**Background**
A hotel group wants to send room-service items, parcels and toiletries to guests without tying up staff at night. It needs an indoor delivery robot with one closed bin that travels through corridors and lifts by itself. The group will own the robots and pay for their repairs.

**Goals**
- Carry 10 kg in a clear space of at least 220 × 250 × 280 mm, with its floor at least 450 mm up so that nobody stoops.
- Travel at 1.5 m/s, climb 7 degree ramps and cross 10 mm lift sills.
- Run 8 hours a charge at an average of 60 W, on 24 V.
- Stop fully loaded from top speed within 0.6 m on the level, and hold on a ramp without power. Staff must still be able to push a dead robot aside.
- See people and luggage over at least 220 degrees, notice stairs ahead, and stop when its base touches something.
- Open by power within 3 s for the right guest only, and close with no more than 15 N. Staff can open a dead robot. Door life: 50,000 openings.
- Fuses, circuit boards and plugs can be reached with hand tools while the robot stands.

**Constraints**
- Turn on the spot within a 600 mm circle; height up to 1,100 mm; mass up to 60 kg.
- Existing docks have two flat bars, each 60 × 16 mm, centred 101 and 129 mm above the floor, upper one positive, 5 A.
- Carpet and hard floors, 5 to 40 °C; spilled drinks must wipe out of the bin.
- 2,000 robots a year, at a works cost of up to €3,500.
- The maker assembles and tests in house. Its own shop and regular suppliers cover casting, machining, sheet metal, welding, extrusion, plastics, rubber, coating and electronics.

# The design

**What the brief asks in numbers**

I aim at 47 kg. Adding up the pieces gives about 51 kg, so I size for 61 kg with the load, or 598 N.

- Ramp: 598 × sin 7° = 73 N along the slope.
- Stopping: 1.5² / (2 × 0.6) = 1.9 m/s², so at least 61 × 1.9 = 116 N of braking.
- Energy: 60 W × 8 h = 480 Wh.

**Decisions**

1. **Drive wheels in the middle.** Two driven wheels sit on the centre of a round base, with a caster ahead and one behind. With the axle 150 mm behind the centre, a 500 mm body would sweep 2 × (250 + 150) = 800 mm, which is too much. The skirt is 500 mm across, and the charging contacts widen the swept circle to about 503 mm.

2. **One sprung beam for both wheels.** On a 10 mm sill the front caster lifts the middle by 5 to 6 mm, and rigid drive wheels would lose the floor. Separately sprung wheels lose too. The casters stand on the centre line, so only the wheels resist roll. Two 2.1 N/mm springs at ±185 mm give 2 × 2,100 × 0.185² = 144 N m/rad. A mass centre about 0.4 m up needs 598 × 0.4 = 239 N m/rad, so the robot would fall onto its stops. I therefore clamp both motors to one aluminium beam that slides upright on two 16 mm rods, 15 mm each way.
   - Each spring is fitted 34.5 mm short of its free length and gives 73 N. With the weight of the axle, each tyre carries about 122 N.
   - Full braking of 141 N at the floor puts 141 × 197 / 89 / 2 = 156 N on each lower ball bush, which is rated at 774 N.

3. **Braked hub motors.** Direct drive leaves no gearbox to service. Each wheel needs 73 × 0.085 / 2 = 3.1 N m on the ramp, plus about 0.8 N m for 3% rolling drag. The motor gives 6 N m. Top speed is 169 rpm of its 200. Spring-closed brakes of 6 N m give 2 × 6 / 0.085 = 141 N. A held button releases them, and a small reserve battery feeds them when the main one is flat.

4. **A gap right through the body.** A scanner on top would miss luggage, so it looks out of a 40 mm slot starting 257 mm up. The body above stands on four posts and two steel channels at the slot's ends, all hidden behind the slot's rear wall. A 60 N push at the top puts 60 × 0.76 = 46 N m through this neck. Over posts 268 mm apart that is about 85 N each, which M6 screws carry easily.

5. **Steel below, aluminium above.** The 8 mm chassis plate, 5 mm deck, motors and battery lie under the slot. Floor, uprights, shelf and top plate are aluminium, to keep the mass centre low. A die-cast base would need a die about half a metre across. Laser-cut plates with ten turned posts need none, which serves the cost aim.

6. **A door that turns inside the shell.** A door 285 mm wide, hinged at its edge, would reach about 445 mm from the axis, far outside the 600 mm circle. A top lid would take the screen's place. So the door is part of a 198 mm radius cylinder and turns 85 degrees about the robot's own axis, on two ball bearings above the bin.
   - Speeding up about 0.5 kg at 190 mm takes some 0.05 N m. The rest of the drive's 1.0 N m, with the clutch at its weakest, is for the pile seal and the guide rail.
   - A worm gearmotor drives it by a 3 to 1 belt. A slip clutch set to 0.45 N m, within 20%, holds 0.54 N m at most. That limits the door to 3 × 0.54 = 1.62 N m, or 1.62 / 0.198 = 8 N at the panel. A hand raised to the door's lip, 110 mm from the axis, meets 1.62 / 0.11 = 14.7 N at most, besides the door's momentum; with a clutch of 0.8 N m, within the same 20%, it would meet up to 3 × 0.96 / 0.11 = 26 N.
   - A sprung bolt locks it. On a dead robot, a knob behind the rear cover draws the bolt by cable.

7. **The skirt is the bumper.** It floats on eight rubber mounts and trips at least one of two safety edges after about 2 mm. Four sensors look down inside the hem. Two more look at the floor 0.6 m ahead of the front caster.

8. **Moulded shells, few tools.** At 2,000 a year moulding pays. The skirt's two halves come from one tool; inserts add the front half's contact slots and bosses. The barrel is one piece, so no seam crosses the front. A separate rear cover opens the electronics. Soft side strips hide the screws. The buttons sit in a pocket of the service panel, 14 mm deep. The stop button's 40 mm head stands 13 mm proud of the panel, so that a palm can strike it; sunk in the pocket, it could only be pressed with fingers.

**Bought in**

Mainly hub motors, casters, dampers, ball bushes, batteries, servo driver, computer, scanner, camera, sonars, screen, door motor, clutch, belt, lock, switches and fasteners.

**Wiring that moves or comes apart**

- Each motor lead leaves through the hollow axle and hangs in a slack loop under the deck.
- One trunk climbs an upright to the top bay, clear of the door.
- The button lead has a loop that lets the rear cover be drawn back and turned aside.
- The contacts' lead has slack for the floating skirt.
- Battery and sonars have fixed leads, which plug into the power board behind the rear cover and the door board under the cap. A plug at the battery would lie behind the rear skirt, and one at a sonar behind barrel and visor.

**Making**

- Shells, bin and light ring: injection moulded with 0.6 degrees of draft on most walls. The barrel needs a slide for its slot; its screw holes are drilled afterwards, which saves more slides.
- Plates: laser-cut, then drilled and tapped in jigs.
- Brackets: laser-cut and folded from sheet, mostly 1.5 mm galvanised steel.
- Axle beam: sawn bar, with wheel rebates and rod seats milled in one set-up, so that the wheels stand square to the rods.
- Posts, door shaft and bearing housing: turned.

**Assembly**

1. Fit casters, mounts, edges and floor sensors to the chassis plate.
2. Raise the axle through it; fit lower bushes, circlips, battery tray and springs.
3. Build the deck with driver, power board, scanner, light ring and shoulder cover. Screw it down and slide the battery in.
4. Build the body floor with computer, uprights and shelf, and set it on the neck.
5. Add bin, top plate with door drive, door and visor.
6. Lower the barrel over all; fit rear cover, strips and skirts.
7. Fit the cap with its screen, screwed from inside the bin through the open door.

**Service**

Peel off the side strips, undo four screws and draw the rear cover back. For the battery, the rear skirt comes off first. Its screws are driven from below, so the robot must stand on a raised support.

**Check against the brief**

- Load of 10 kg: carried by the shelf; to be tested. Clear space: met, 245 × 280 mm and at least 313 mm between screw heads. The opening is only 222 mm high, so large boxes must be tilted in. A rigid one of full size cannot pass: its smallest face is 220 × 250 mm, and the opening is about 247 mm wide at the sill. This stays open: the mouth must grow, or the group must say whether it sends such boxes.
- Bin floor: met, 528 mm.
- Speed and ramp: met, by the torque and speed above.
- Sill: missed from a standstill, to be tested with a run-up. The loaded front caster, whose wheels trail toward the middle, carries about 197 N and needs 197 × 0.93 = 183 N to climb 10 mm. Tyres at a friction of 0.6 give 146 N, so it needs a run-up. Springs of 105 N instead of 73 would put 308 N on the tyres: 185 N of grip against 161 × 0.93 = 150 N. But the front caster's wheels stand only 0.144 m ahead of the axle, so the rear caster would lift at 290 × 0.144 / 0.4 = 104 N of braking, short of the 116 N needed; with 73 N it lifts at 127 N, still under the brakes' 141 N. The new base must set its casters further from the axle, with springs that suit both sill and stop.
- Running time: missed with a worn pack, to be tested with a new one. A new pack holds enough for 25.6 × 20 / 60 = 8.5 h, but the controller switches off at 24 V, before the pack is empty. At 80% capacity it is 6.8 h at most. The pack needs at least 480 / 0.8 / 25.6 = 23.4 Ah, plus what is left at 24 V, and so more room.
- Stopping: 1.5² / (2 × 141 / 61) = 0.49 m without reaction time. Braking at the 127 N that lifts the rear caster takes 0.54 m and leaves 0.04 s to react, so the new base must hold that caster down; then to be tested. Down a 7 degree ramp it would be about 1.0 m, so the controller must still be made to keep the robot to 1.0 m/s there, for 1.0² / (2 × 68 / 61) = 0.45 m.
- Holding without power: met, 141 N against 73 N. Pushing a dead robot: met, as the reserve feed lifts the brakes and 3% drag leaves 598 × 0.03 = 18 N.
- View: about 259 degrees, met for people and upright luggage. Bags lying lower than the slot's 257 mm pass under the scan, and camera and sonars look only ahead; a lower scanner or more sensors must cover them.
- Stairs: to be tested. The rear sensors serve only for backing at a creep.
- Touch: met only at a creep. The skirt's 3.5 mm left after switching stops the robot from no more than about 0.13 m/s. Above that it relies on scanner, camera and sonars. They must slow it to that speed before any contact, and halt it if one fails; this may take a dearer, safety-rated scanner.
- Door: 85° at 48°/s takes 1.8 s, met; opening for the right guest only rests on bolt, screen and software, to be tested; the clutch allows a steady 8 N at the panel and 14.7 N at its lip, but the moving door's momentum comes on top, so 15 N isn't shown: the peak must be worked out and the closing slowed to suit; whether so light a clutch always takes the door past seal and rail, to be tested; opening when dead, met; 50,000 openings to be tested.
- Access to fuses and boards: met. Fuses and lower boards lie behind the rear cover, the two upper boards under the cap. Plugs: met at the boards, where the leads of battery and sonars end too; to be tested at the driver and computer, which lie deeper inside.
- Circle 503 mm, height about 969 mm: met. Mass: met at about 51 kg, though over my own 47 kg.
- Dock: met. The contacts are centred at 101 and 129 mm, the upper one positive and fused at 7.5 A for the 5 A, and their noses stand 1 mm proud of the skirt.
- Carpet and temperature: to be tested. Spills: met up to the 98 mm sill, with sealing washers under the bin's screws.
- Cost: not costed; parts and assembly must be priced against the €3,500 before release. The shared skirt tool, laser-cut base and folded brackets serve it.

One weak spot remains. About 497 × 0.114 / 0.97 = 58 N at the top, or less once the springs give, can overturn the braked, empty robot, because the casters stand on the centre line. It needs four casters off that line and a wider base, which adds mass. Within the 600 mm circle they can stand no more than 0.3 × sin 45° = 0.21 m out to every side, for 497 × 0.21 / 0.97 = 108 N at the very most; whether that is enough for a leaning guest has to be worked out first.

The new base, its springs, the larger pack, a larger mouth and sensors for low bags are not in the model that follows. Next:

1. Work out the base, and fit springs and battery pack to it.
2. Prove the slowing.
3. Settle the bin's mouth, the sensors for low bags, the door's closing force and the cost.

All three hold up the release.

design.py (build123d, millimetres) builds the pieces and their assembly, and ends with product, the parts list, where each made piece names the folder of its shop programs. Its other words: bodies: what moves as one, the first standing still; joins: how the copies of a body hold; joints: a tree, each at 0 in the pose drawn; flexible: thin and springy; stops: copies that meet at the end of a range; couples: gears, screws, belts and cables; rolls: how it runs on the floor; springs: their two ends; cables: drawn only; order: each copy with the way it comes from, and how far; show: about six seconds of the product at work; along: threaded on before the wire is fixed; in_place: wound, tied or threaded where it sits; carries: the load of its use; yearly: how many are made in a year; spec: the ratings, loads, sizes and flows of such a product; drives: what moves each axis; tools: tool points with their payload; harnesses: wires and cables with their ends, holds and runs, cut to length. Part 1 of 4:

FILE: design.py
"""Indoor delivery robot with one closed bin: two braked hub motors on a sprung axle, two twin casters and a door that turns about the barrel's axis.

The front (visor, lidar, contacts) looks toward -y and the robot's left is +x. Bearings round the barrel count from the front toward the left.
The shells have their origin on the barrel's axis, at the floor.
"""
import math
from functools import cache

from build123d import *


def tan(degrees):
    return math.tan(math.radians(degrees))


def around(radius, bearing):
    """(x, y) at a bearing from the front."""
    return radius * math.sin(math.radians(bearing)), -radius * math.cos(math.radians(bearing))


def both_sides(half):
    """A whole outline from its half at +x."""
    return [*half, *[(-x, y) for x, y in reversed(half)]]


# ---- Shells. Profile points are (radius, height), side-view points (y, height).
WALL = 3
RIB = 1.8
DRAFT = 0.6  # degrees
SEAM = 0.8
SKIRT_SEAM = 0.1  # the bellied skirt is moulded in two halves that meet in a hairline
HAIRLINE = 0.3  # between barrel, rear cover and shoulder cover
GATE_LAND = (8, 2.6)
SKIRT_TOP, SKIRT_BELLY, SKIRT_KNEE, SKIRT_HEM = (244.5, 210), (250, 150), (242, 58), (226, 30)
RING_H = 27
BARREL_WALL = 4.2
BARREL_FOOT, BARREL_WAIST, BARREL_TOP = (240, SKIRT_TOP[1] + RING_H), (214, 480), (210, 910)
SLOT_Z0, SLOT_Z1, SLOT_END_Y, SLOT_R, SLOT_EDGE_R = 257, 297, 5, 13, 2.5
TOE_Y = SLOT_END_Y - SLOT_R  # the barrel stands on two legs, whose toes meet the shoulder cover's rim in a seam
COVER_Y = 20  # the rear cover's upright seams start here; its level seams run on from the door's foot
STRIP_W, STRIP_Z0, STRIP_Z1, STRIP_BEARING = 36, 403, 766, 96  # the side strips hide the screws along the upright seams
STRIP_T = 1.5  # they lie on the shells and aren't sunk in
TOP_SLOPE = 13  # the cap falls toward the rear
SEAM_Z = 878  # where the cap's lower edge crosses the axis
NECKLINE = [(-250, 688), (-180, 755), (-149, 856)]  # the white edge round the visor
NECKLINE_R, NECKLINE_EDGE_R, PEAK_Y, PEAK_R, CORNER_R = 80, 2, -110, 45, 32
BEVEL = [(148, 844), (152.5, 700), (184, 460), (235, 320)]  # the white bevel round door and service panel
DOOR_R, DOOR_Z0, DOOR_Z1, DOOR_EDGE_R, DOOR_HALF = 198, 614, 880, 14, 46
DOOR_LIP_R = 84
DOOR_GAP = 2.5
PANEL_OUTLINE = [(50, 384), (105, 450), (140, 560), (142, DOOR_Z0 - 1.5)]  # (x, height); its margin lies behind the bevel
POCKET_OUTLINE, POCKET_Y, POCKET_EDGE_R = [(26, 414), (52, 434), (52, 460)], 186, 2  # the stop button's head stands proud of the panel
BUTTON_Z, BUTTON_PITCH, BUTTON_D = 437, 34, 16  # IEC 60947-5-1 panel hole, 16 mm
CAP_R0, CAP_R1, CAP_H, CAP_EDGE_R = 206.5, 201.5, 46, 5
PLINTH_W, PLINTH_L, PLINTH_R, PLINTH_Y, PLINTH_Z, PLINTH_SLOPE = 212, 158, 12, -90, 958, 8
PLINTH_EDGE_R, PLINTH_ROOT_R, BROW_EDGE_R = 4, 3, 6
NOTCH = [(78, 110), (143, 146), (150, 230)]  # (x, y): the cap's opening over the door
BROW_FOOT, BROW_CREST, BROW_H, BROW_SLOPE = [(88, 76), (146, 122), (120, 150)], [(82, 96), (138, 127), (116, 146)], 10, 22
VISOR_R = 205
VISOR_OUTLINE = [(-230, 712), (-201, 712), (-170, 746), (-138, 848), (-72, 886)]  # its margin lies behind the barrel
RECESS_TOP, WINDOW_TOP, WINDOW_FOOT, RECESS_FOOT = (-215, 915), (-188, 889), (-179, 839), (-215, 789)
RECESS_HALF_TOP, RECESS_HALF_FOOT, RECESS_CORNER_R = 84, 64, 6
WINDOW_W, WINDOW_H, WINDOW_T, WINDOW_LAP = 136, 44, 1, 7
SONAR_X, SONAR_Z, SONAR_PITCH, SONAR_D = 31.5, 779, 26, 16
SONAR_RECESS = (114, 26, 1)
MIC_HOLES, MIC_D = [(-26, 896), (-6, 899), (-6, 893), (6, 899), (6, 893), (26, 896)], 2
CONTACT_W, CONTACT_H, CONTACT_Z, CONTACT_PITCH, CONTACT_GAP = 34, 7, 115, 28, 1.25
LIDAR_Y, LIDAR_W = -188, 50
SLOT_WALL = [(28, -158), (176, SLOT_END_Y), (250, SLOT_END_Y)]  # (x, y): the wall behind the lidar's field
SLOT_SCREW_X, SLOT_SCREW_Z, SLOT_POCKET = 186, 263, (19, 14, 1.2)
SCREEN_GLASS, SCREEN_BODY, SCREEN_VIEW = (202, 136, 1.5), (186, 120, 8), (172, 108)  # 8 inches, 16:10
TAPE_T, GASKET_OUTSIDE, GASKET_INSIDE = 0.5, (201, 135, 7.5), (190, 124, 4)  # double-sided tape, which seals by its bond

# ---- Shell fixings
CHASSIS_Z, CHASSIS_T, CHASSIS_R = 82, 8, 232
SKIRT_TABS, TAB_W = [(62, 208), (165, 141)], 20
# The skirt is the bumper. It floats on rubber mounts, which set its gap of 1 to the safety edges just above them. These switch after 2 of its stroke;
# its rim meets the deck's cushion after 3.5 and stops at 5.5, where the edges still have 1.5 of over-travel left
MOUNT_D, MOUNT_H, MOUNT_THREAD = 10, 15, 6
TAB_Z, EDGE_H, EDGE_WALL, EDGE_HALF, CUSHION_T = CHASSIS_Z - MOUNT_H, 10, 1.2, 65, 3
FINGERS, FINGER_W, FINGER_L = {1: 198, -1: 190}, 6, 10  # side and height: at each seam a finger of either half lies behind the other half's wall
RING_SCREW_R, RING_FLANGE_R, RING_BEARINGS = 228, 217, (35, 90, 145, -145, -90, -35)
PEG_D, PEG_H = 4.2, 7  # pegs on the light ring locate the barrel's legs and the rear cover's foot
BARREL_PEGS, COVER_PEGS, BACK_PEGS = both_sides([(232, 14)]), both_sides([(227, 45)]), both_sides([around(232.7, 160)])
FOOT_RISE, BOND = 1 / 6, 0.1  # the slope under the rear cover's foot, and the glue line to the service panel
SEAM_PLATE_Z, SEAM_PLATE_H, SEAM_SPAN, SEAM_SINK = 595, 24, 5, 9.4  # plates and brackets lap each shell by 5 degrees; ISO 10642 M4, sunk by 0.2
STRIP_PEG_Z, STRIP_PEG_X, STRIP_PEG_D, STRIP_HOLE = (420, 548, 660, 750), 9, 3.2, 3
LED_R, LED_WALL_Z, LED_NOTCH = 219.5, 214, 8  # the ring's inner wall, from which the strip shines outward
LED_Z0, LED_Z1, LED_T, LED_START = 218, 228, 1.6, 95
BOSS_D, PILOT_D, CLEAR_D = 8.4, 3.5, 4.5  # for 4.2 mm thread-forming screws
INSERT_D, INSERT_L, INSERT_BOSS = 5, 8, 9.4  # M4 brass inserts, where screws come out for service
VISOR_BOSS_X, VISOR_BOSS_Y, VISOR_BOSS_Z = 104, -160, 872
VISOR_STRUTS, VISOR_STRUT_Z = both_sides([(100, -146)]), 765  # a push on the visor goes into the bin's wall
SONAR_Y, SONAR_HOLES, SONAR_BACK = -187, 20, 7.6
PANEL_BOSS_Y, PANEL_BOSSES = 168, [(x, z) for x in (-65, 65) for z in (484, 508)]  # a push on the buttons goes into the shelf
DOOR_BOSS_R, DOOR_BOSS_BEARINGS, DOOR_BOSS_H = 93, (153, 180, 207), 12
PILLARS, PILLAR_L = [(80, -121), (-80, -121), (0, -54)], 80  # the cap's pillars are screwed to the top plate from inside the locked bin
REAR_PILLAR, REAR_PILLAR_L = (-92, 68), 35
CAP_WASHER = (18, 6.4, 1.6)  # ISO 7093
AERIAL_Z, AERIAL_H, AERIAL_T, AERIAL_ARC, AERIAL_BEARING = 892, 14, 1, 17, 42
WELL, WELL_WINDOW, WELL_WINDOW_Y, WELL_DRAFT = (187, 122), (110, 60), -106, 1.5
FIN_Y, FIN_X, FIN_R, FIN_T = -45, 180, 196, 1.4
SHOULDER_BOSSES = [(s * x, y) for s in (1, -1) for x, y in ((75, -175), (180, -65))]
POST_L, PLATE_T = 115, 5
DECK_Z = CHASSIS_Z + CHASSIS_T + POST_L
DECK_TOP = DECK_Z + PLATE_T
FLOOR_Z = DECK_TOP + POST_L
BIN_W, BIN_L, BIN_H, BIN_Z = 245, 280, 320, 528
TOP_Z = BIN_Z + BIN_H
BAY_Z = TOP_Z + PLATE_T
WELL_Z = BAY_Z + PILLAR_L

TYRE_D, TYRE_W, TRACK = 170, 50, 370
AXLE_Z = TYRE_D / 2
AXLE_D, AXLE_FLATS, AXLE_IN = 15, 13, 56  # the axle ends so far inboard of the tyre's middle
AXLE_BORE, AXLE_BORE_END = 9.6, 8
HUB_D, STATOR_D, STATOR_BORE, STATOR_W, STATOR_WEB, STATOR_TEETH = 134, 112, 74, 22, 4, 27
WINDING = (104, 84, 30)  # outer diameter, bore, and width over its end turns
BRAKE_D, BRAKE_W, BRAKE_GAP, DISC_T, DISC_BORE = 72, 21, 0.2, 3, 38  # springs close it: 6 N m a wheel hold the laden robot 1.5 times over on 9 degrees
# Both wheels sit on one beam that slides straight up and down: the body cannot roll on its springs, and traction does not lift it
AXLE_TRAVEL = 15
CLAMP_X, CLAMP_T, CLAMP_L, CLAMP_H = 142, 20, 48, 40
AXLE_CAP_T, AXLE_CAP_SCREWS, AXLE_PINCH, AXLE_SLOT = 12, 32, 0.5, AXLE_D + 0.1  # 5 N m on its screws squeeze the flats with 8 kN
AXLE_CAP_Z = AXLE_Z + AXLE_FLATS / 2
CLAMP_Z = AXLE_CAP_Z - AXLE_PINCH - CLAMP_H
BUFFER_D, BUFFER_H, BUFFER_STUD, BUFFERS = 15, 10, 10, both_sides([(80, 0)])
BEAM_L, BEAM_W, BEAM_T = 2 * CLAMP_X + CLAMP_T, 90, 20
BEAM_Y, BEAM_Z = (CLAMP_L - BEAM_W) / 2, CHASSIS_Z - BUFFER_H - AXLE_TRAVEL - BEAM_T
GUIDES = both_sides([(115, -51)])
ROD_D, ROD_L, ROD_SEAT, ROD_PRESS, ROD_THREAD = 16, 190, 14, 0.03, 14  # h6 shaft for ball bushes
ROD_Z = BEAM_Z + BEAM_T - ROD_SEAT
BUSH_D, BUSH_L, BUSH_FLANGE_D, BUSH_FLANGE_T, BUSH_PCD = 28, 37, 48, 6, 38  # LMF16
EXTERNAL_CIRCLIP_T = 1  # ring thickness
EXTERNAL_CIRCLIP_LUG = 3.7  # height of the lugs, across the ring
EXTERNAL_CIRCLIP_B = 2.2  # ring's width opposite the gap
EXTERNAL_CIRCLIP_HOLE = 1.7  # plier holes
EXTERNAL_CIRCLIP_WIDE = 3.4  # width of a lug, along the ring
EXTERNAL_CIRCLIP_GROOVE = 15.2  # groove diameter
EXTERNAL_CIRCLIP_GAP = 3.3  # gap between the lugs, fitted
CLIP_SLOT = 1.1  # DIN 471
REBOUND_T = 5
CLIP_Z = CHASSIS_Z + CHASSIS_T + BUSH_L + REBOUND_T + AXLE_TRAVEL
SEAT_D, SEAT_T, SEAT_SPIGOT, SEAT_H = 32, 3, 24, 11
SPRING_D, SPRING_WIRE, SPRING_COILS, SPRING_FREE = 30, 2.5, 9, 130  # 2.1 N/mm; 73 N as fitted, which leaves half the weight on the casters
DAMPER_D, DAMPER_L, DAMPER_BORE, DAMPER_ROD, DAMPER_STUDS = 15, 62, 12, 5, (12, 15)  # it stands inside the spring
SPRING_Z = AXLE_CAP_Z + AXLE_CAP_T + SEAT_T
SPRING_L = DECK_Z - SEAT_T - SPRING_Z
CASTER_Y = 162  # one twin-wheel caster at each end of the centre line
CASTER_D, CASTER_W, CASTER_TWIN, CASTER_TRAIL = 75, 16, 34, 18
CASTER_SCREW, CASTER_THREAD, CASTER_HOLE, CASTER_SINK = 8, 16, 9, 18  # ISO 10642 M8, flush under the battery's way out

# ---- Base
SHEET_T = 1.5
TAPPED = {2.5: 0.45, 3: 0.5, 4: 0.7, 5: 0.8, 6: 1}  # ISO 261 coarse pitches
CLEAR = {2.5: 2.9, 3: 3.4, 4: 4.5, 5: 5.5, 6: 6.6}  # ISO 273 medium
CLINCH = {4: (5.4, 7.9, 2), 5: (6.4, 8.7, 2), 6: (8.7, 11, 4)}  # self-clinching nuts: hole, body and height
WHEEL_CUT, CLAMP_CUT = (156, -95, 95), (90, -26.5, 42)  # inner x, and y from and to
POST_FLATS, POST_THREAD = 14, 14
LOWER_POSTS = both_sides([(97, -178), (140, 68), (97, 178)])
UPPER_POSTS = both_sides([(62, -96), (75, 172)])
BATTERY = (135, 265, 85)
STRAP_Y, STRAP_W, STRAP_HALF, STRAP_H, STRAP_SCREW_X = 80, 25, BATTERY[0] / 2 + 1, BATTERY[2] + 1, 83  # the battery slides out rearward under the straps
PAD_L, PAD_W, PAD_FREE, PAD_T = 120, 20, 10, 7  # the foam at its two ends is squeezed by 30%
TRAY_END, TRAY_LIP, KEEPER_FOOT, KEEPER_SCREWS = BATTERY[1] / 2 + PAD_T, 30, 26, both_sides([(45, 16)])
CLIFFS = both_sides([(189, -108)]) + both_sides([(84, 200)])  # they look down inside the hem: ahead of each tyre, and behind the rear caster for backing at a creep
CLIFF_D, CLIFF_L, CLIFF_Z = 12, 50, 70
LOOK_AT, LOOK_TILT, LOOK_SPLAY = (116, -94), 25, 12  # two more look out of the slot at the floor, 0.6 m ahead of the front caster and outside the track
LOOK, LOOK_HOLES, LOOK_ALONG, LOOK_FOOT, LOOK_FEET = (32, 22, 12), both_sides([(11, 0)]), 16, 22, both_sides([(9, 14)])
LOOK_WINDOW, LOOK_WINDOW_Y = (24, 28), -39
BLOCK_Y, BLOCK_W, BLOCK_H, BLOCK_SCREWS = -230.5, 68, 40, (54, 28)  # the contacts ride on the front skirt, with their noses proud of its belly to meet the dock's bars
CONTACT_L, CONTACT_SCREWS, CONTACT_THREAD, CONTACT_EDGE, TERMINAL_HOLE = 20.5, 20, 8, 1.5, 7
DECK_R = 235
TIE_H = 4.5
GROMMET_HOLE, GROMMET_BORE, GROMMET_D = 32, 26, 38
MOTOR_LEAD_X, MOTOR_TIE_Y, MOTOR_GROMMET_Y = 104, 40, 70
DECK_GROMMETS = [(0, 185), *both_sides([(MOTOR_LEAD_X, MOTOR_GROMMET_Y)]), (-24, -104), (-104, 114)]
LIDAR_Z, LIDAR_H, LIDAR_SCREWS, LIDAR_FEET = 222, 70, 40, 86
CHEEK_X, CHEEK_W, CHEEK_T, CHEEK_FLANGE, CHEEK_SCREWS = 170, 56, 3, 42, 32
CHEEK_Y = SLOT_END_Y + WALL + 0.4
CHEEK_HOLES = both_sides([(CHEEK_X + s * CHEEK_SCREWS / 2, CHEEK_Y + CHEEK_FLANGE - 11) for s in (-1, 1)])
DRIVER, DRIVER_Y, DRIVER_SCREWS = (150, 97, 31), -18, (140, 70)
RESERVE, RESERVE_AT, RESERVE_EARS = (52, 52, 36), (122, 122), both_sides([(32, 0)])

# ---- Upper frame
FLOOR_R, TOP_R, TOP_FRONT = 205, 188, -154
FLOOR_TOP = FLOOR_Z + PLATE_T
FLOOR_GROMMETS = [(0, -112), (-88, -52), (-85, 105), (96, -52)]
PROFILE, PROFILE_BORE, PROFILE_THREAD, PROFILE_CROSS = 20, 4.2, 14, 5.2  # 20 x 20 section, slot 6; cross holes set the height of shelf and rail
T_SLOT = [(3.1, 0), (3.1, 1.8), (5.5, 1.8), (5.5, 3.3), (2.7, 6.1)]  # (half width, depth)
UPRIGHT_X, UPRIGHT_Y = 141, 80
UPRIGHTS = both_sides([(UPRIGHT_X, -UPRIGHT_Y), (UPRIGHT_X, UPRIGHT_Y)])
SHELF_T, SHELF_Z, SHELF_SCREW_Z = 3, BIN_Z - WALL, 500
BIN_R, BIN_CORNER, BIN_SCREWS, BIN_RIM, SILL_PILE = 186.5, 10, 180, BIN_H - 1.5, 6.35
RAIL_HALF, RAIL_H, RAIL_FOOT, RAIL_SCREW, RAIL_PLAY, RAIL_LEAD = 46, 12, 15, 9, 2, 1.5
RAIL_Z = DOOR_Z0 - 4
COMPUTER, COMPUTER_AT, COMPUTER_SCREWS = (140, 110, 48), (42, 32), (154, 80)
FAN, FAN_T, FAN_AT, FAN_SCREWS = 60, 15, (0, 140), 50

# ---- Top bay
DOOR_TRAVEL = 85
BEARING_BORE, BEARING_D, BEARING_W = 10, 19, 5  # ISO 15, size 6800
BEARING_SEAT = BEARING_D + 0.03  # a slip fit, for retaining compound
HOUSING_D, HOUSING_H, HOUSING_FLANGE_D, HOUSING_FLANGE_T, HOUSING_BORE, HOUSING_SCREW_R = 28, 20, 48, 4, 17, 19
SPIGOT_D, SPIGOT_H = 22, 3
SHAFT_FLANGE_D, SHAFT_FLANGE_T, SHAFT_COLLAR_D, SHAFT_END, SHAFT_FLAT, SHAFT_SCREW_R = 30, 5, 12.5, 24, 0.8, 10.5
SHAFT_JOURNAL, SHAFT_THREAD = 3 * BEARING_W - 0.5, 9  # it ends short, so that the washer clamps the inner rings
BEARING_Z, SHAFT_Z = BAY_Z + HOUSING_H - 3 * BEARING_W, BAY_Z + HOUSING_H - SHAFT_JOURNAL
CARRIER_T, CARRIER_HUB_R, CARRIER_EYE_R, CARRIER_SINK = 3, 20, 8, 6.8
STOP_R, STOP_POST_L = 150, 20  # the edges of the door's lip meet rubber buffers on posts
STOP_LEAD = DOOR_HALF + math.degrees(math.asin(BUFFER_D / 2 / STOP_R))
DOOR_BUFFERS = [around(STOP_R, 180 + STOP_LEAD), around(STOP_R, 180 - DOOR_TRAVEL - STOP_LEAD)]
FLAG_R, FLAG_D, FLAG_L = 55, 8, 25  # the steel pin that the end switches sense
GUARD_H, GUARD_FOOT, GUARD_WING, GUARD_RELIEF, GUARD_SCREWS = 15, 19, 44, 5.5, both_sides([(60, 98)])
LOCK, LOCK_R, LOCK_HOLES, LOCK_THREAD = (16, 36, 14), 186, (8, 28), 4  # its spring holds the bolt across the shut door's leading edge
BOLT_W, BOLT_H, BOLT_Z, BOLT_OUT, BOLT_IN, BOLT_STROKE, BOLT_PLAY = 8, 6, 8, 12, 24, 8, 1
LOCK_BEARING = 180 - DOOR_HALF - math.degrees(math.asin((BOLT_W / 2 + BOLT_PLAY) / DOOR_R))
PULL_AT, PULL_D, BOWDEN_SLOT = (168, 45), 12, (146, 34)  # when the robot is dead, a knob behind the rear cover draws the bolt by a Bowden cable
SWITCH, SWITCH_GAP, SWITCH_HOLES = (28, 8, 8), 1.2, (10, 18)
BELT_PITCH, BELT_W, BELT_TEETH, BELT_BACK, BELT_LAND, BELT_SPAN = 3, 9, 100, 0.8, 0.38, 87.92  # HTD 3M
MOTOR_TEETH, DOOR_TEETH, DOOR_HUB, PULLEY_HUB, PULLEY_FLANGE, PULLEY_FACE = 20, 60, 33, 7.5, 1.2, 10.3
PULLEY_Z = DOOR_Z1 + CARRIER_T
CLUTCH_HUB, CLUTCH_SLEEVE, CLUTCH_D, CLUTCH_NUT = 14, 10, 21, 6  # it slips at 8 N on the door's panel and 15 N on its lip at most, before the gearbox is overloaded
GEARBOX, GEARBOX_END, MOTOR_SHAFT, MOTOR_Z = (46, 32, 21.5), 15, 6, 877
MOTOR_SCREWS = [(x, y) for x in (9, -24) for y in (9, -9)]
MOTOR_FEET, MOTOR_SLIDE = [(x, y) for x in (5, -19) for y in (33, -33)], (-4, 2)  # in to lay the belt on, out to tighten it
CAMERA, CAMERA_TILT, CAMERA_UP, CAMERA_Y, CAMERA_SCREWS = (80, 20, 20), 20, 24, -143, 45
VISOR_SCREWS, VISOR_LEG_X, VISOR_LEG_W = both_sides([(70, -141)]), 108, 24
SPEAKER, SPEAKER_AT, SPEAKER_SCREWS = 40, (-155, 40), 32
TRUNK_NOTCH = (-156, -112, -58)  # x of its floor, and y from and to

# ---- Boards on 8 mm standoffs: size, and the middle of the face they stand on
PCB_T, PCB_CORNER, PCB_INSET, PCB_HOLE, STANDOFF_H = 1.6, 3, 4.5, 3.2, 8
BOARDS = {"power": ((150, 100), (0, 92, DECK_TOP)), "control": ((80, 100), (-88, 25, FLOOR_TOP)),
          "door": ((82, 58), (-89, -74, BAY_Z)), "interface": ((90, 60), (20, -96, BAY_Z))}
PINS = {  # the nets of each plug on the made boards, from pin 1
    "battery": ["GND", "VBAT"], "dock": ["DOCK", "GND"], "drive": ["GND", "VDRIVE"], "computer": ["+24V_MAIN", "GND"], "lidar": ["+24V_LIDAR", "GND"],
    "link": ["+24V", "GND", "POWER_KEY", "+24V_STOP", "DRIVE_ON", "BATTERY_SENSE", "DOCK_SENSE", "DRIVE_SENSE", "BRAKE_RETURN"], "brake": ["VBRAKE", "BRAKE_RETURN"],
    "front sensors": ["+24V", "CLIFF_1", "GND", "+24V", "CLIFF_2", "GND", "BUMPER_1", "GND"],
    "rear sensors": ["+24V", "CLIFF_3", "GND", "+24V", "CLIFF_4", "GND", "BUMPER_2", "GND"],
    "look ahead": ["+24V", "CLIFF_5", "GND", "+24V", "CLIFF_6", "GND"], "reserve": ["VRESERVE", "GND", None],
    "can": ["CANH", "CANL", "GND", "STOP_KEY"], "serial": ["TXD", "RXD", "GND", None], "ring": ["+24V", "RING_DATA", "GND"], "fan": ["+24V", "FAN_RETURN"],
    "buttons": ["+24V", "+24V_STOP", "STOP_KEY", "GND", "POWER_PUSH", "GND", "RELEASE_KEY", "GND"],
    "trunk": ["+24V", "GND", "CANH", "CANL", "+24V_STOP"], "interface": ["+24V", "GND"],
    "door motor": ["MOTOR_1", "+3V3", "ENCODER_A", "ENCODER_B", "GND", "MOTOR_2"],
    "switches": ["+24V", "DOOR_SHUT", "GND", "+24V", "DOOR_OPEN", "GND", "+24V", "LOCK_RETURN"],
    "sonars": ["+5V", "TRIGGER_R", "ECHO_R", "GND", "+5V", "TRIGGER_L", "ECHO_L", "GND"],
}

# ---- Sockets of the bought units: the plug's width, height and depth; then plug, mouth and way out in the unit's frame
PLUGS = {"XT60": (15.5, 8.2, 8), "MR30": (11.7, 5.5, 6), "JST VH 2": (7.9, 8.5, 7), "JST XH 4": (12.3, 5.7, 5), "JST XH 3": (9.8, 5.7, 5), "JST XH 2": (7.3, 5.7, 5),
         "JST PH 2": (5.8, 4.5, 4.5), "JST PH 6": (13.8, 4.5, 4.5), "JST PH 7": (15.8, 4.5, 4.5),
         "RJ45": (13.5, 13, 13), "USB-A": (16, 8, 12), "USB-C": (12, 6.5, 6.5)}
SIDES = (1, -1)  # left, right
LEFT, RIGHT, FRONT, REAR, ABOVE, BELOW = (1, 0, 0), (-1, 0, 0), (0, -1, 0), (0, 1, 0), (0, 0, 1), (0, 0, -1)
SOCKETS = {
    "driver": {"supply": ("XT60", (-20, 36, DRIVER[2]), ABOVE), "can": ("JST XH 4", (-52, 36, DRIVER[2]), ABOVE),
               "left phases": ("MR30", (52, -8, DRIVER[2]), ABOVE), "left encoder": ("JST PH 7", (52, 14, DRIVER[2]), ABOVE),
               "right phases": ("MR30", (-52, -8, DRIVER[2]), ABOVE), "right encoder": ("JST PH 7", (-52, 14, DRIVER[2]), ABOVE)},
    "computer": {"supply": ("JST VH 2", (56, -COMPUTER[1] / 2, 22), FRONT), "usb": ("USB-A", (22, -COMPUTER[1] / 2, 22), FRONT),
                 "lidar": ("RJ45", (-32, -COMPUTER[1] / 2, 26), FRONT), "head": ("RJ45", (-56, -COMPUTER[1] / 2, 26), FRONT),
                 "serial": ("JST XH 3", (-50, COMPUTER[1] / 2, 26), REAR)},
    "interface": {"lan": ("RJ45", (-45, -14, 9.6), RIGHT), "supply": ("JST XH 2", (-30, 18, 8.6), ABOVE), "speaker": ("JST PH 2", (-16, 22, 7.6), ABOVE),
                  "screen": ("USB-C", (8, 20, 10.6), ABOVE)},
    "camera": {"usb": ("USB-C", (CAMERA[0] / 2, 0, CAMERA[2] / 2), LEFT)},
    "door motor": {"lead": ("JST PH 6", (-70, 0, 4), ABOVE)},
}

UP = (Align.CENTER, Align.CENTER, Align.MIN)
DOWN = (Align.CENTER, Align.CENTER, Align.MAX)


def facing(point, way, x=None):
    """A place whose z axis points that way."""
    return Location(Plane(point, x_dir=x or ((0, 1, 0) if abs(way[0]) > 0.9 else (1, 0, 0)), z_dir=way))


def outline(plane, points, radius=0):
    """A polygon on a plane, with its corners rounded."""
    if sum(a[0] * b[1] - b[0] * a[1] for a, b in zip(points, [*points[1:], points[0]])) < 0:
        points = points[::-1]
    with BuildSketch(plane) as sketch:
        Polygon(*points, align=None)
        if radius:
            fillet(sketch.vertices(), radius)
    return sketch.sketch


def boss(d, length, mode=Mode.ADD):
    """A drafted boss with its tip at the current places; it widens along +z."""
    Cone(d / 2, d / 2 + length * tan(DRAFT), length, align=UP, mode=mode)


def cored(d, depth):
    """A drafted hole with its mouth at the current places; it narrows along +z."""
    Cone(d / 2, d / 2 - depth * tan(DRAFT), depth, align=UP, mode=Mode.SUBTRACT)


def radius_at(section, z):
    """How far a shell's section reaches out at this height."""
    return section.faces()[0].intersect(Edge.make_line((0, 0, z), (2 * SKIRT_BELLY[0], 0, z))).vertices().sort_by(Axis.X)[-1].X


def seam_z(y):
    return SEAM_Z - y * tan(TOP_SLOPE)


def sloped(y, z, angle):
    """A plane through (0, y, z) that falls toward the rear."""
    return Plane(Location((0, y, z), (-angle, 0, 0)))


def door_r(z):
    """Door and service panel lie on one drafted cone."""
    return DOOR_R - (z - DOOR_Z0) * tan(DRAFT)


def door_cone(offset, z0, z1):
    return outline(Plane.XZ, [(0, z0), (door_r(z0) + offset, z0), (door_r(z1) + offset, z1), (0, z1)])


# ---- Shells
def skirt_section(inset):
    top, belly, knee = [(r - inset, z) for r, z in (SKIRT_TOP, SKIRT_BELLY, SKIRT_KNEE)]
    hem = (SKIRT_HEM[0] - 0.6 * inset, SKIRT_HEM[1] + 0.8 * inset)
    top = (top[0], top[1] - inset / 6)
    with BuildSketch(Plane.XZ) as section:
        with BuildLine():
            TangentArc(belly, top, tangent=(0, 1))
            flank = TangentArc(belly, knee, tangent=(0, -1))
            TangentArc(knee, hem, tangent=flank % 1)
            if inset:
                Polyline(hem, SKIRT_HEM, (0, SKIRT_HEM[1]), (0, SKIRT_TOP[1]), SKIRT_TOP, top)
            else:
                Polyline(hem, (0, hem[1]), (0, top[1]), top)
        make_face()
    return section.sketch


def tab_section(x, y, along):
    """The drafted channel of the tab for the screw at x, y."""
    grow = (along - y) * tan(DRAFT)
    top, under = TAB_Z + grow, TAB_Z - WALL - grow + 0.04
    outer, inner, low = TAB_W / 2 + grow, TAB_W / 2 - RIB - grow, under - (along - y + 9) / 2
    return outline(Plane.XZ.offset(-along), [(x + u, z) for u, z in both_sides([(outer, top), (outer, low), (inner, low), (inner, under)])])


def finger_section(side, y, out):
    """The drafted finger at this side's seam; it reaches so far beyond the inside of the wall."""
    z, grow = FINGERS[side], y * tan(DRAFT)
    r, half = radius_at(skirt_section(WALL), z + RIB / 2), RIB / 2 + grow
    return outline(Plane.XZ.offset(-y), [(side * x, z + up) for x, up in ((r + out, half), (r + out, -half), (r - FINGER_W - grow, -half), (r - FINGER_W - grow, half))])


@cache
def make_rear_skirt():
    with BuildPart() as tabs:  # slotted tabs with gussets, which slide off their slackened screws
        for x, y in both_sides(SKIRT_TABS):
            loft([tab_section(x, y, along) for along in (y - 8, SKIRT_BELLY[0])], ruled=True)
            with BuildSketch(Plane.XY.offset(TAB_Z + 1)):
                with Locations((x, y - 5)):
                    SlotCenterToCenter(10, CLEAR_D, rotation=90)
            extrude(amount=-2 * WALL, mode=Mode.SUBTRACT)
        for side in SIDES:  # the fingers' roots
            loft([finger_section(side, y, WALL) for y in (SKIRT_SEAM / 2, 7 * FINGER_L)], ruled=True)
        revolve(skirt_section(WALL / 2), mode=Mode.INTERSECT)
    with BuildPart() as skirt:
        revolve(skirt_section(0) - skirt_section(WALL), revolution_arc=180)
        split(bisect_by=Plane.XZ.offset(-SKIRT_SEAM / 2), keep=Keep.BOTTOM)
        add(tabs.part)
        for side in SIDES:  # fingers with a lead-in
            loft([finger_section(side, SKIRT_SEAM / 2, -SKIRT_SEAM), finger_section(side, -FINGER_L, -2)], ruled=True)
        with Locations((0, SKIRT_TOP[0] - WALL / 2, SKIRT_TOP[1])):  # land for the gate
            Box(*GATE_LAND, 1, align=DOWN)
    return skirt.part


BLOCK_AT = facing((0, BLOCK_Y, CONTACT_Z), FRONT)


def make_front_skirt():
    with BuildPart() as bosses:  # for the contact block
        with Locations(BLOCK_AT), GridLocations(*BLOCK_SCREWS, 2, 2):
            boss(BOSS_D, CONTACT_L)
            cored(PILOT_D, CONTACT_L)
        revolve(skirt_section(WALL / 2), mode=Mode.INTERSECT)
    with BuildPart() as skirt:
        add(make_rear_skirt(), rotation=(0, 0, 180))
        add(bosses.part)
        with BuildSketch(Plane.XZ.offset(SKIRT_BELLY[0] + 1)):
            with Locations((0, CONTACT_Z)), GridLocations(0, CONTACT_PITCH, 1, 2):
                SlotOverall(CONTACT_W + 2 * CONTACT_GAP, CONTACT_H + 2 * CONTACT_GAP)
        extrude(amount=-4 * WALL, mode=Mode.SUBTRACT)
    return skirt.part


def ring_r(z):
    """The light ring's outer radius."""
    return SKIRT_TOP[0] + (BARREL_FOOT[0] - SKIRT_TOP[0]) * (z - SKIRT_TOP[1]) / RING_H


def led_r(z):
    """The outer radius of the ring's inner wall."""
    return LED_R + (z - LED_Z1) * tan(DRAFT)


LED_FEED = Rot(0, 0, LED_START + 2) * facing((led_r((LED_Z0 + LED_Z1) / 2), 0, (LED_Z0 + LED_Z1) / 2), RIGHT)


def make_light_ring():
    z0, z1 = SKIRT_TOP[1] + SEAM, BARREL_FOOT[1]
    with BuildPart() as ring:
        wall = [(RING_FLANGE_R + (z1 - LED_WALL_Z) * tan(DRAFT), LED_WALL_Z), *[(led_r(z), z) for z in (LED_WALL_Z, z1 - WALL)]]
        revolve(outline(Plane.XZ, [(ring_r(z0), z0), (ring_r(z1), z1), (RING_FLANGE_R, z1), *wall, (ring_r(z1 - WALL) - WALL, z1 - WALL), (ring_r(z0) - WALL, z0)]))
        notch = both_sides([(LED_NOTCH / 2 + 0.5, z0), (LED_NOTCH / 2, LED_Z1 + 1)])  # for the strip's lead
        extrude(outline(Plane.YZ.rotated((0, 0, LED_START + 2)).offset(LED_R), notch), amount=2 * WALL, both=True, mode=Mode.SUBTRACT)
        with Locations(*[(*around(RING_SCREW_R, b), DECK_TOP) for b in RING_BEARINGS]):  # feet on the deck
            boss(BOSS_D, RING_H - 1)
            cored(PILOT_D, RING_H)
        with Locations(*[(x, y, z1) for x, y in BARREL_PEGS + COVER_PEGS + BACK_PEGS]):
            Cone(PEG_D / 2, PEG_D / 2 - 0.6, PEG_H, align=UP)
        with BuildSketch(Plane.XY.offset(z1)):  # tabs for the gates
            with PolarLocations(RING_FLANGE_R + GATE_LAND[1] / 2 + 0.05, 4, 45):
                Rectangle(*GATE_LAND, rotation=90)
        extrude(amount=PEG_H, taper=1)
    return ring.part


def barrel_section(inset):
    foot, waist, top = [(r - inset, z) for r, z in (BARREL_FOOT, BARREL_WAIST, BARREL_TOP)]
    with BuildSketch(Plane.XZ) as section:
        with BuildLine():
            side = Line(top, waist)
            TangentArc(waist, foot, tangent=side % 1)
            Polyline(foot, (0, foot[1]), (0, top[1]), top)
        make_face()
    return section.sketch


def barrel_side_view(inset):
    """The barrel's edge seen from the side. With an inset: the room under its rear rim and bevel, open at the front."""
    corner, knee, flare, end = [(y - inset, z) for y, z in BEVEL]
    corner = (corner[0], seam_z(corner[0]) - SEAM - inset)
    front, rim_y = NECKLINE[0][0], VISOR_OUTLINE[-1][0] + 8
    with BuildSketch(Plane.YZ) as view:
        with BuildLine():
            if inset:
                edge = [(front, BARREL_TOP[1] + 10), (rim_y - 2, BARREL_TOP[1] + 10), (rim_y, seam_z(rim_y) - SEAM - inset)]
            else:
                edge = [*NECKLINE, (PEAK_Y, seam_z(PEAK_Y) - SEAM)]
            Polyline(end, (-front, end[1] - 20), (-front, 0), (front, 0), *edge, corner)
            upper = Line(corner, knee)
            middle = TangentArc(knee, flare, tangent=upper % 1)
            TangentArc(flare, end, tangent=middle % 1)
        make_face()
        rounds = [(corner, CORNER_R - inset)] + ([] if inset else list(zip(edge[1:], (NECKLINE_R, NECKLINE_R, PEAK_R))))
        for point, radius in rounds:
            fillet(view.vertices().sort_by_distance((*point, 0))[0], radius)
    return view.sketch


@cache
def barrel_skin():
    with BuildPart() as skin:
        revolve(barrel_section(0))
        extrude(barrel_side_view(0), amount=SKIRT_BELLY[0], both=True, mode=Mode.INTERSECT)
        add(lidar_slot(), mode=Mode.SUBTRACT)
        fillet(skin.edges().filter_by_position(Axis.Z, SLOT_Z0 - 5, SLOT_Z1 + 5).filter_by(GeomType.LINE, reverse=True), SLOT_EDGE_R)
        front = skin.edges().filter_by_position(Axis.Z, NECKLINE[0][1], BARREL_TOP[1]).filter_by_position(Axis.Y, NECKLINE[0][0], PEAK_Y + 20)
        fillet(front.filter_by(GeomType.LINE, reverse=True), NECKLINE_EDGE_R)
    return skin.part


@cache
def barrel_room(gap=DOOR_GAP):
    with BuildPart() as room:
        revolve(barrel_section(BARREL_WALL))
        extrude(barrel_side_view(BARREL_WALL), amount=SKIRT_BELLY[0], both=True, mode=Mode.INTERSECT)
        revolve(door_cone(gap, SLOT_Z1, BARREL_TOP[1]))
    return room.part


@cache
def lidar_slot(grow=0, reach=300):
    low, high, flare = SLOT_Z0 - grow, SLOT_Z1 - 2 + grow, reach * tan(DRAFT)
    with BuildPart() as slot:
        with BuildSketch(Plane.YZ) as side:
            Polygon((-reach, low - flare), (SLOT_END_Y + grow, low), (SLOT_END_Y + grow, high), (-reach, high + flare), align=None)
            fillet(side.vertices().group_by(Axis.X)[-1], SLOT_R)
        extrude(amount=SKIRT_BELLY[0], both=True)
    return slot.part


@cache
def barrel_bosses():
    feet = [(x, y, BARREL_FOOT[1]) for x, y in BARREL_PEGS]
    with BuildPart() as cores:  # their tips follow the leaning wall
        with Locations(*feet):
            Cone(CLEAR_D / 2, CLEAR_D / 2 - 40 * tan(DRAFT), 40, align=UP)
        revolve(barrel_section(WALL), mode=Mode.INTERSECT)
    with BuildPart() as bosses:  # they drop over the light ring's pegs
        with Locations(*feet):
            boss(BOSS_D, 80)
        revolve(barrel_section(BARREL_WALL / 2), mode=Mode.INTERSECT)
        add(cores.part, mode=Mode.SUBTRACT)
    return bosses.part


def cover_y(z):
    """The rear cover's upright edge, which leans by the barrel's draft"""
    return COVER_Y + (z - BARREL_FOOT[1]) * tan(DRAFT)


def cover_zone(grow, reach=300):
    """The rear cover's share of the shell, grown by so much."""
    top = DOOR_Z0 + grow
    side = [(cover_y(0) - grow, 0), (reach, 0), (reach, top - (reach - cover_y(top)) * tan(DRAFT)), (cover_y(top) - grow, top)]
    with BuildPart() as zone:
        extrude(outline(Plane.YZ, side), amount=reach, both=True)
    return zone.part


def seam_place(z):
    """The radius and the bearing at which a plate across the left seam touches the shells."""
    r = radius_at(barrel_section(BARREL_WALL), z + SEAM_PLATE_H / 2)
    return r, 90 + math.degrees(math.asin((cover_y(z) - HAIRLINE / 2) / r))


def seam_fixings(shell, radius):
    """Places that look outward, at the brackets and then at the plates. shell: -1 for the barrel, 1 for the rear cover; radius: a function of the height."""
    ways = [(z, around(1, side * (seam_place(z)[1] + shell * SEAM_SPAN / 2))) for z in (SHELF_SCREW_Z, SEAM_PLATE_Z) for side in SIDES]
    return [facing((radius(z) * x, radius(z) * y, z), (x, y, 0), ABOVE) for z, (x, y) in ways]


BARREL_SCREWS, COVER_SCREWS = [seam_fixings(shell, lambda z: radius_at(barrel_section(0), z)) for shell in (-1, 1)]
STRIPS = [Rot(0, 0, side * STRIP_BEARING) for side in SIDES]
STRIP_PEGS = [facing((side * STRIP_PEG_X, -radius_at(barrel_section(0), z), z), FRONT) for z in STRIP_PEG_Z for side in SIDES]  # in the strip's frame


def strip_holes(in_cover):
    places = [strip * peg for strip in STRIPS for peg in STRIP_PEGS]
    return [p for p in places if (p.position.Z < DOOR_Z0 and p.position.Y > cover_y(p.position.Z)) == in_cover]


def seam_holes(screws, pegs):
    """The drilled holes under the side strips, in the current part"""
    with Locations(*screws):
        CounterSinkHole(CLEAR[4] / 2, SEAM_SINK / 2, 2 * BARREL_WALL, counter_sink_angle=90)
    with Locations(*pegs):
        Hole(STRIP_HOLE / 2, 2 * BARREL_WALL)


def barrel_moulding():
    with BuildPart() as barrel:
        add(barrel_skin())
        add(barrel_room(), mode=Mode.SUBTRACT)
        add(barrel_bosses())
        add(cover_zone(HAIRLINE), mode=Mode.SUBTRACT)
        with Locations((0, TOE_Y, SLOT_Z0 + SLOT_R)):  # the shoulder cover's share
            Box(2 * SKIRT_BELLY[0], SKIRT_BELLY[0], SLOT_Z0, align=(Align.CENTER, Align.MAX, Align.MAX), mode=Mode.SUBTRACT)
    return barrel.part


def make_barrel():
    with BuildPart() as barrel:
        add(barrel_moulding())
        seam_holes(BARREL_SCREWS, strip_holes(in_cover=False))
    return barrel.part


def under_cover():
    """What lies under the rear cover, whose foot rises inward from its seam with the light ring."""
    r, z = BARREL_FOOT[0], BARREL_FOOT[1] + HAIRLINE
    return turned((0, 0), (r, 0), (r, z), (r - 6, z + 6 * FOOT_RISE), (0, z + 6 * FOOT_RISE))


def cover_moulding():
    (x, y), z = COVER_PEGS[0], BARREL_FOOT[1] + PEG_H / 2
    with BuildPart() as forks:  # they slide onto the light ring's pegs
        for along in (0, 80):
            grow = along * tan(DRAFT)
            with BuildSketch(Plane.XZ.offset(12 - y - along)):
                with Locations((x + 4, z)):
                    Rectangle(22 + 2 * grow, WALL + 2 * grow)
        loft(ruled=True)
        slot = both_sides([(PEG_D / 2 + 1.5, -13), (PEG_D / 2, 0), (PEG_D / 2 - 0.1, PEG_D / 2)])
        extrude(outline(Plane((x, y, z)), slot), amount=PEG_H, both=True, mode=Mode.SUBTRACT)
        mirror(about=Plane.YZ)
        revolve(barrel_section(BARREL_WALL / 2), mode=Mode.INTERSECT)
    with BuildPart() as cover:
        add(barrel_skin())
        add(barrel_room(BOND), mode=Mode.SUBTRACT)
        add(cover_zone(0), mode=Mode.INTERSECT)
        add(under_cover(), mode=Mode.SUBTRACT)
        add(forks.part)
        with Locations((0, BARREL_FOOT[0] - BARREL_WALL / 2, BARREL_FOOT[1] + HAIRLINE)):  # land for the gate
            Box(*GATE_LAND, 1, align=UP)
    return cover.part


def make_rear_cover():
    """It comes off rearward with the service panel, and lays fuses, boards, computer and plugs open."""
    with BuildPart() as cover:
        add(cover_moulding())
        seam_holes(COVER_SCREWS, strip_holes(in_cover=True))
    return cover.part


def make_side_strip():
    """A soft strip whose pegs are pushed into the shells; it is drawn at the front."""
    with BuildPart() as strip:
        with BuildSketch(Plane.XZ):
            with Locations((0, (STRIP_Z0 + STRIP_Z1) / 2)):
                SlotOverall(STRIP_Z1 - STRIP_Z0, STRIP_W, rotation=90)
        extrude(amount=BARREL_FOOT[0])
        revolve(barrel_section(-STRIP_T), mode=Mode.INTERSECT)
        revolve(barrel_section(0), mode=Mode.SUBTRACT)
        with Locations(*[peg * Pos(0, 0, 0.3) for peg in STRIP_PEGS]):
            add(turned((0, 0), (STRIP_PEG_D / 2, 0), (STRIP_PEG_D / 2 - 0.05, -BARREL_WALL), (1, -BARREL_WALL - 1.5), (0, -BARREL_WALL - 1.5)))
    return strip.part


def slot_plan(z, back):
    """What lies in front of the slot's wall, with the wall moved back by so much."""
    with BuildSketch(Plane.XY.offset(z)) as plan:
        add(outline(Plane.XY, both_sides([*SLOT_WALL, (SLOT_WALL[-1][0], -SLOT_WALL[-1][0])])))
        if back:
            offset(amount=back, kind=Kind.INTERSECTION)
    return plan.sketch


def slot_pockets():
    """The pockets round the screws at the slot's two ends. They run out through the floor"""
    w, h, depth = SLOT_POCKET
    with BuildPart() as pockets:
        for z, grow in ((SLOT_Z0 - WALL, (h + WALL) * tan(DRAFT)), (SLOT_Z0 + h, 0)):
            with BuildSketch(Plane((SLOT_SCREW_X, SLOT_END_Y + depth / 2, z))):
                Rectangle(w + 2 * grow, depth - 0.2 + 2 * grow)
        loft(ruled=True)
        mirror(about=Plane.YZ)
    return pockets.part


@cache
def under_shoulder():
    with BuildPart() as room:
        revolve(barrel_section(WALL))
        split(bisect_by=Plane.XY.offset(SLOT_Z0 - WALL), keep=Keep.BOTTOM)
        fillet(room.edges().group_by(Axis.Z)[-1], 1)
    return room.part


def shoulder_moulding():
    """The slot's floor, its V-shaped rear wall, and the rim that turns down to the light ring."""
    under, lean, foot = SLOT_Z0 - WALL, (SLOT_Z1 - SLOT_Z0) * tan(DRAFT), BARREL_FOOT[1] + HAIRLINE
    with BuildPart() as rim:
        revolve(barrel_section(0))
        add(sleeve(2 * SKIRT_BELLY[0], 2 * RING_FLANGE_R, SLOT_Z0 - foot, foot), mode=Mode.INTERSECT)
        fillet(rim.edges().group_by(Axis.Z)[-1].sort_by(SortBy.LENGTH)[-1], SLOT_EDGE_R)
        add(under_shoulder(), mode=Mode.SUBTRACT)
        split(bisect_by=Plane((0, TOE_Y - HAIRLINE, foot), z_dir=(0, -1, -tan(DRAFT))))
    with BuildPart() as cover:
        loft([slot_plan(under, WALL + lean), slot_plan(SLOT_Z1 - SEAM, WALL - 0.1)], ruled=True)
        loft([slot_plan(SLOT_Z0, 0), slot_plan(SLOT_Z1, lean)], ruled=True, mode=Mode.SUBTRACT)
        revolve(barrel_section(BARREL_WALL + SEAM), mode=Mode.INTERSECT)
        add(rim.part)
        add(slot_pockets(), mode=Mode.SUBTRACT)
        with BuildSketch(Plane.XY.offset(under)):
            with Locations((0, LIDAR_Y)):
                RectangleRounded(LIDAR_W + 4, LIDAR_W + 4, 3)
        extrude(amount=WALL, mode=Mode.SUBTRACT)
        with Locations(*[(x, y, under - 14) for x, y in SHOULDER_BOSSES]):
            boss(INSERT_BOSS, 15)
            Cylinder(INSERT_D / 2, 14, align=UP, mode=Mode.SUBTRACT)
    return cover.part


def make_shoulder_cover():
    with BuildPart() as cover:
        add(shoulder_moulding())
        with Locations(*[facing((x, SLOT_END_Y, SLOT_SCREW_Z), (0, 1, 0)) for x in (SLOT_SCREW_X, -SLOT_SCREW_X)]):
            Cylinder(CLEAR_D / 2, 4 * WALL, mode=Mode.SUBTRACT)
    return cover.part


LOOKS = [Location((x, y, FLOOR_Z), (0, 0, math.copysign(LOOK_SPLAY, x))) for x, y in both_sides([LOOK_AT])]


def make_slot_ceiling():
    with BuildPart() as ceiling:
        extrude(slot_plan(SLOT_Z1, WALL), amount=WALL)
        revolve(barrel_section(BARREL_WALL + SEAM), mode=Mode.INTERSECT)
        with BuildSketch(*LOOKS):  # windows for the sensors that look ahead
            with Locations((0, LOOK_WINDOW_Y)):
                RectangleRounded(*LOOK_WINDOW, 3)
        extrude(amount=SLOT_Z1 - FLOOR_Z, mode=Mode.SUBTRACT)
        with Locations(*[facing((x, y, FLOOR_Z), (0, 0, -1)) for x, y in SHOULDER_BOSSES]):  # it hangs from the body floor
            boss(BOSS_D, FLOOR_Z - SLOT_Z1 - 1)
            cored(PILOT_D, FLOOR_Z - SLOT_Z1 - WALL)
    return ceiling.part


PLINTH_TOP = sloped(PLINTH_Y, PLINTH_Z, PLINTH_SLOPE)


def grown(plane, half, grow, radius):
    """A symmetric outline, grown all round and with rounded corners."""
    with BuildSketch(plane) as sketch:
        add(outline(Plane.XY, both_sides(half)))
        if grow:
            offset(amount=grow, kind=Kind.INTERSECTION)
        fillet(sketch.vertices(), radius + grow)
    return sketch.sketch


@cache
def cap_body(inset):
    """The cap's outer body, or with an inset the room under it."""
    stretch, below = 1 / math.cos(math.radians(TOP_SLOPE)), 1 if inset else 0
    crest_y = BROW_CREST[0][1]
    with BuildPart() as body:
        for z, radius in ((SEAM_Z - below, CAP_R0 - inset), (SEAM_Z + CAP_H - inset, CAP_R1 - inset)):
            with BuildSketch(sloped(0, z, TOP_SLOPE)):
                Ellipse(radius, radius * stretch)
        loft(ruled=True)
        fillet(body.faces().filter_by(GeomType.PLANE).sort_by(Axis.Z)[-1].edges(), CAP_EDGE_R - inset)
        for depth in (inset, 28):  # plinth of the screen
            grow = depth * tan(16) - inset
            with BuildSketch(PLINTH_TOP.offset(-depth)):
                RectangleRounded(PLINTH_W + 2 * grow, PLINTH_L + 2 * grow, PLINTH_R + grow)
        plinth = loft(ruled=True, mode=Mode.PRIVATE)
        plinth = plinth.fillet(PLINTH_EDGE_R - inset, plinth.faces().sort_by(Axis.Z)[-1].edges())
        foot = grown(sloped(0, SEAM_Z + CAP_H - inset - 1, TOP_SLOPE), BROW_FOOT, -inset, 12)
        crest_z = seam_z(crest_y) + CAP_H + BROW_H - inset
        crest = grown(sloped(crest_y, crest_z, BROW_SLOPE), [(x, y - crest_y) for x, y in BROW_CREST], -inset, 10)
        add(plinth.split(sloped(0, SEAM_Z + CAP_H - inset - 1, TOP_SLOPE)))
        if not inset:
            fillet(body.edges(Select.NEW), PLINTH_ROOT_R)
        brow = loft([foot, crest], ruled=True, mode=Mode.PRIVATE)  # over the door
        add(brow.fillet(BROW_EDGE_R - inset, brow.faces().filter_by(sloped(0, 0, BROW_SLOPE))[0].edges()))
        z0 = DOOR_Z1 + 2 if inset else seam_z(CAP_R0) - 10
        loft([grown(Plane.XY.offset(z), NOTCH, inset + (z - DOOR_Z1) * tan(-1 if inset else 1) * (-1) ** below, 20) for z in (z0, crest_z + 10)],
             ruled=True, mode=Mode.SUBTRACT)
    return body.part

@cache
def screen_opening():
    with BuildPart() as opening:
        for depth in (SCREEN_GLASS[2] + TAPE_T, -1):
            grow = 0.3 + (SCREEN_GLASS[2] + TAPE_T - depth) * tan(PLINTH_SLOPE + 2)
            with BuildSketch(PLINTH_TOP.offset(-depth)):
                RectangleRounded(SCREEN_GLASS[0] + 2 * grow, SCREEN_GLASS[1] + 2 * grow, 8 + grow)
        loft(ruled=True)
        with BuildSketch(Plane((0, PLINTH_Y, WELL_Z + WALL))):  # the well and its floor
            RectangleRounded(*WELL, 1.5)
        extrude(amount=35, taper=-WELL_DRAFT)
        with BuildSketch(Plane.XY.offset(WELL_Z)):
            with Locations((0, WELL_WINDOW_Y)):
                RectangleRounded(*WELL_WINDOW, 10)
            with Locations(*PILLARS):
                Circle(CLEAR[6] / 2)
        extrude(amount=WALL)
    return opening.part


@cache
def cap_fins():
    """Two ribs whose tips reach down inside the barrel's rim and steady it"""
    tip, root = DOOR_Z1 + 2, seam_z(FIN_Y) + CAP_H
    with BuildPart() as fins:
        for z in (tip, root):
            grow = 2 * (z - tip) * tan(DRAFT)
            with BuildSketch(Plane(((FIN_X + CAP_R0) / 2, FIN_Y, z))):
                Rectangle(CAP_R0 - FIN_X + grow, FIN_T + grow)
        loft(ruled=True)
        mirror(about=Plane.YZ)
        lead_in = revolve(outline(Plane.XZ, [(0, tip), (FIN_R, tip), (FIN_R + 2, tip + 10), (0, tip + 10)]), mode=Mode.PRIVATE)
        add(lead_in + cap_body(0), mode=Mode.INTERSECT)
    return fins.part


@cache
def cap_room():
    with BuildPart() as room:
        add(cap_body(WALL))
        with BuildSketch(PLINTH_TOP):  # ledge under the screen's glass
            RectangleRounded(PLINTH_W + 2, PLINTH_L + 2, PLINTH_R)
        extrude(amount=-(SCREEN_GLASS[2] + TAPE_T + 2.5), taper=20, mode=Mode.SUBTRACT)
        with BuildSketch(Plane((0, PLINTH_Y, WELL_Z))):
            RectangleRounded(WELL[0] + 2 * RIB, WELL[1] + 2 * RIB, 1.5 + RIB)
        extrude(amount=35, taper=-WELL_DRAFT, mode=Mode.SUBTRACT)
        with Locations((*REAR_PILLAR, BAY_Z + REAR_PILLAR_L)):
            boss(INSERT_BOSS, 25, Mode.SUBTRACT)
            Cylinder(INSERT_D / 2, INSERT_L, align=UP)
            Cone(CLEAR_D / 2, CLEAR_D / 2 - 0.2, 15, align=UP)
    return room.part


def make_cap():
    with BuildPart() as cap:
        add(cap_body(0))
        add(cap_room(), mode=Mode.SUBTRACT)
        add(screen_opening(), mode=Mode.SUBTRACT)
        add(cap_fins())
    return cap.part


WINDOW_PLANE = Plane((0, (WINDOW_TOP[0] + WINDOW_FOOT[0]) / 2, (WINDOW_TOP[1] + WINDOW_FOOT[1]) / 2), x_dir=(1, 0, 0),
                     z_dir=(0, WINDOW_FOOT[1] - WINDOW_TOP[1], WINDOW_TOP[0] - WINDOW_FOOT[0]))


@cache
def visor_body(inset):
    """The visor's cylinder with the camera's recess."""
    with BuildPart() as recess:
        with BuildSketch(Plane.YZ):
            Polygon(RECESS_FOOT, WINDOW_FOOT, WINDOW_TOP, RECESS_TOP, align=None)
            if inset:
                offset(amount=inset, kind=Kind.INTERSECTION)
        extrude(amount=VISOR_R, both=True)
        ends = [(-VISOR_R - 15, inset + 3), (WINDOW_FOOT[0] + 10, inset - 1)]
        loft([outline(Plane.XZ.offset(-y), both_sides([(RECESS_HALF_FOOT + grow, RECESS_FOOT[1]), (RECESS_HALF_TOP + grow, RECESS_TOP[1])])) for y, grow in ends],
             ruled=True, mode=Mode.INTERSECT)
    with BuildPart() as body:
        with Locations((0, 0, DOOR_Z0)):
            Cylinder(VISOR_R - inset, 400, align=UP)
        add(recess.part, mode=Mode.SUBTRACT)
        corners = [(s * (RECESS_HALF_FOOT + inset), WINDOW_FOOT[0] - 6 + inset, WINDOW_FOOT[1] - 10) for s in (1, -1)]
        fillet([body.edges().sort_by_distance(corner)[0] for corner in corners], RECESS_CORNER_R + inset)
        if not inset:
            add(sonar_recess(), mode=Mode.SUBTRACT)
    return body.part


def sonar_recess():
    w, h, depth = SONAR_RECESS
    with BuildPart() as recess:
        with BuildSketch(Plane.XZ):
            with Locations((0, SONAR_Z)):
                SlotOverall(w, h)
        extrude(amount=VISOR_R + 1)
        with Locations((0, 0, SONAR_Z)):
            Cylinder(VISOR_R - depth, 2 * h, mode=Mode.SUBTRACT)
    return recess.part


def make_visor():
    front, back = VISOR_OUTLINE[0][0], VISOR_OUTLINE[-1][0]
    with BuildPart() as bosses:  # for the bracket and the sonars, and two struts
        with Locations(*[facing((x, VISOR_BOSS_Y, VISOR_BOSS_Z), (0, -1, 0)) for x in (VISOR_BOSS_X, -VISOR_BOSS_X)]):
            boss(BOSS_D, 25)
            cored(PILOT_D, 25)
        with Locations(facing((0, SONAR_Y, SONAR_Z), (0, -1, 0))), GridLocations(2 * SONAR_X, SONAR_HOLES, 2, 2):
            boss(6, 20)
            cored(2.4, 20)
        with Locations(*[facing((x, y, VISOR_STRUT_Z), FRONT) for x, y in VISOR_STRUTS]):
            boss(BOSS_D, 40)
            cored(5, 40)
        add(visor_body(WALL / 2), mode=Mode.INTERSECT)
    with BuildPart() as visor:
        add(visor_body(0))
        add(visor_body(WALL), mode=Mode.SUBTRACT)
        extrude(outline(Plane.YZ, [*VISOR_OUTLINE, (back, seam_z(back) - SEAM), (front, seam_z(front) - SEAM)]), amount=VISOR_R, both=True, mode=Mode.INTERSECT)
        add(bosses.part)
        with BuildSketch(Plane.XZ.offset(VISOR_R + 1)):
            with Locations((0, WINDOW_PLANE.origin.Z)):
                RectangleRounded(WINDOW_W - 4 * WINDOW_LAP, WINDOW_H - 2 * WINDOW_LAP, 4)
            with Locations((SONAR_X, SONAR_Z), (-SONAR_X, SONAR_Z)), GridLocations(SONAR_PITCH, 0, 2, 1):
                Circle(SONAR_D / 2 + 0.4)
            with Locations(*MIC_HOLES):
                Circle(MIC_D / 2)
        extrude(amount=-35, mode=Mode.SUBTRACT)
    return visor.part


def make_window():
    with BuildPart() as window:
        with BuildSketch():
            RectangleRounded(WINDOW_W, WINDOW_H, 3)
        extrude(amount=WINDOW_T)
    return window.part


def door_section(inset, z0=DOOR_Z0):
    with BuildSketch(Plane.XZ) as section:
        Polygon((0, z0), (door_r(z0) - inset, z0), (door_r(DOOR_Z1) - inset, DOOR_Z1 - inset), (0, DOOR_Z1 - inset), align=None)
        fillet(section.vertices().group_by(Axis.Y)[-1].sort_by(Axis.X)[-1], DOOR_EDGE_R - inset)
    return section.sketch
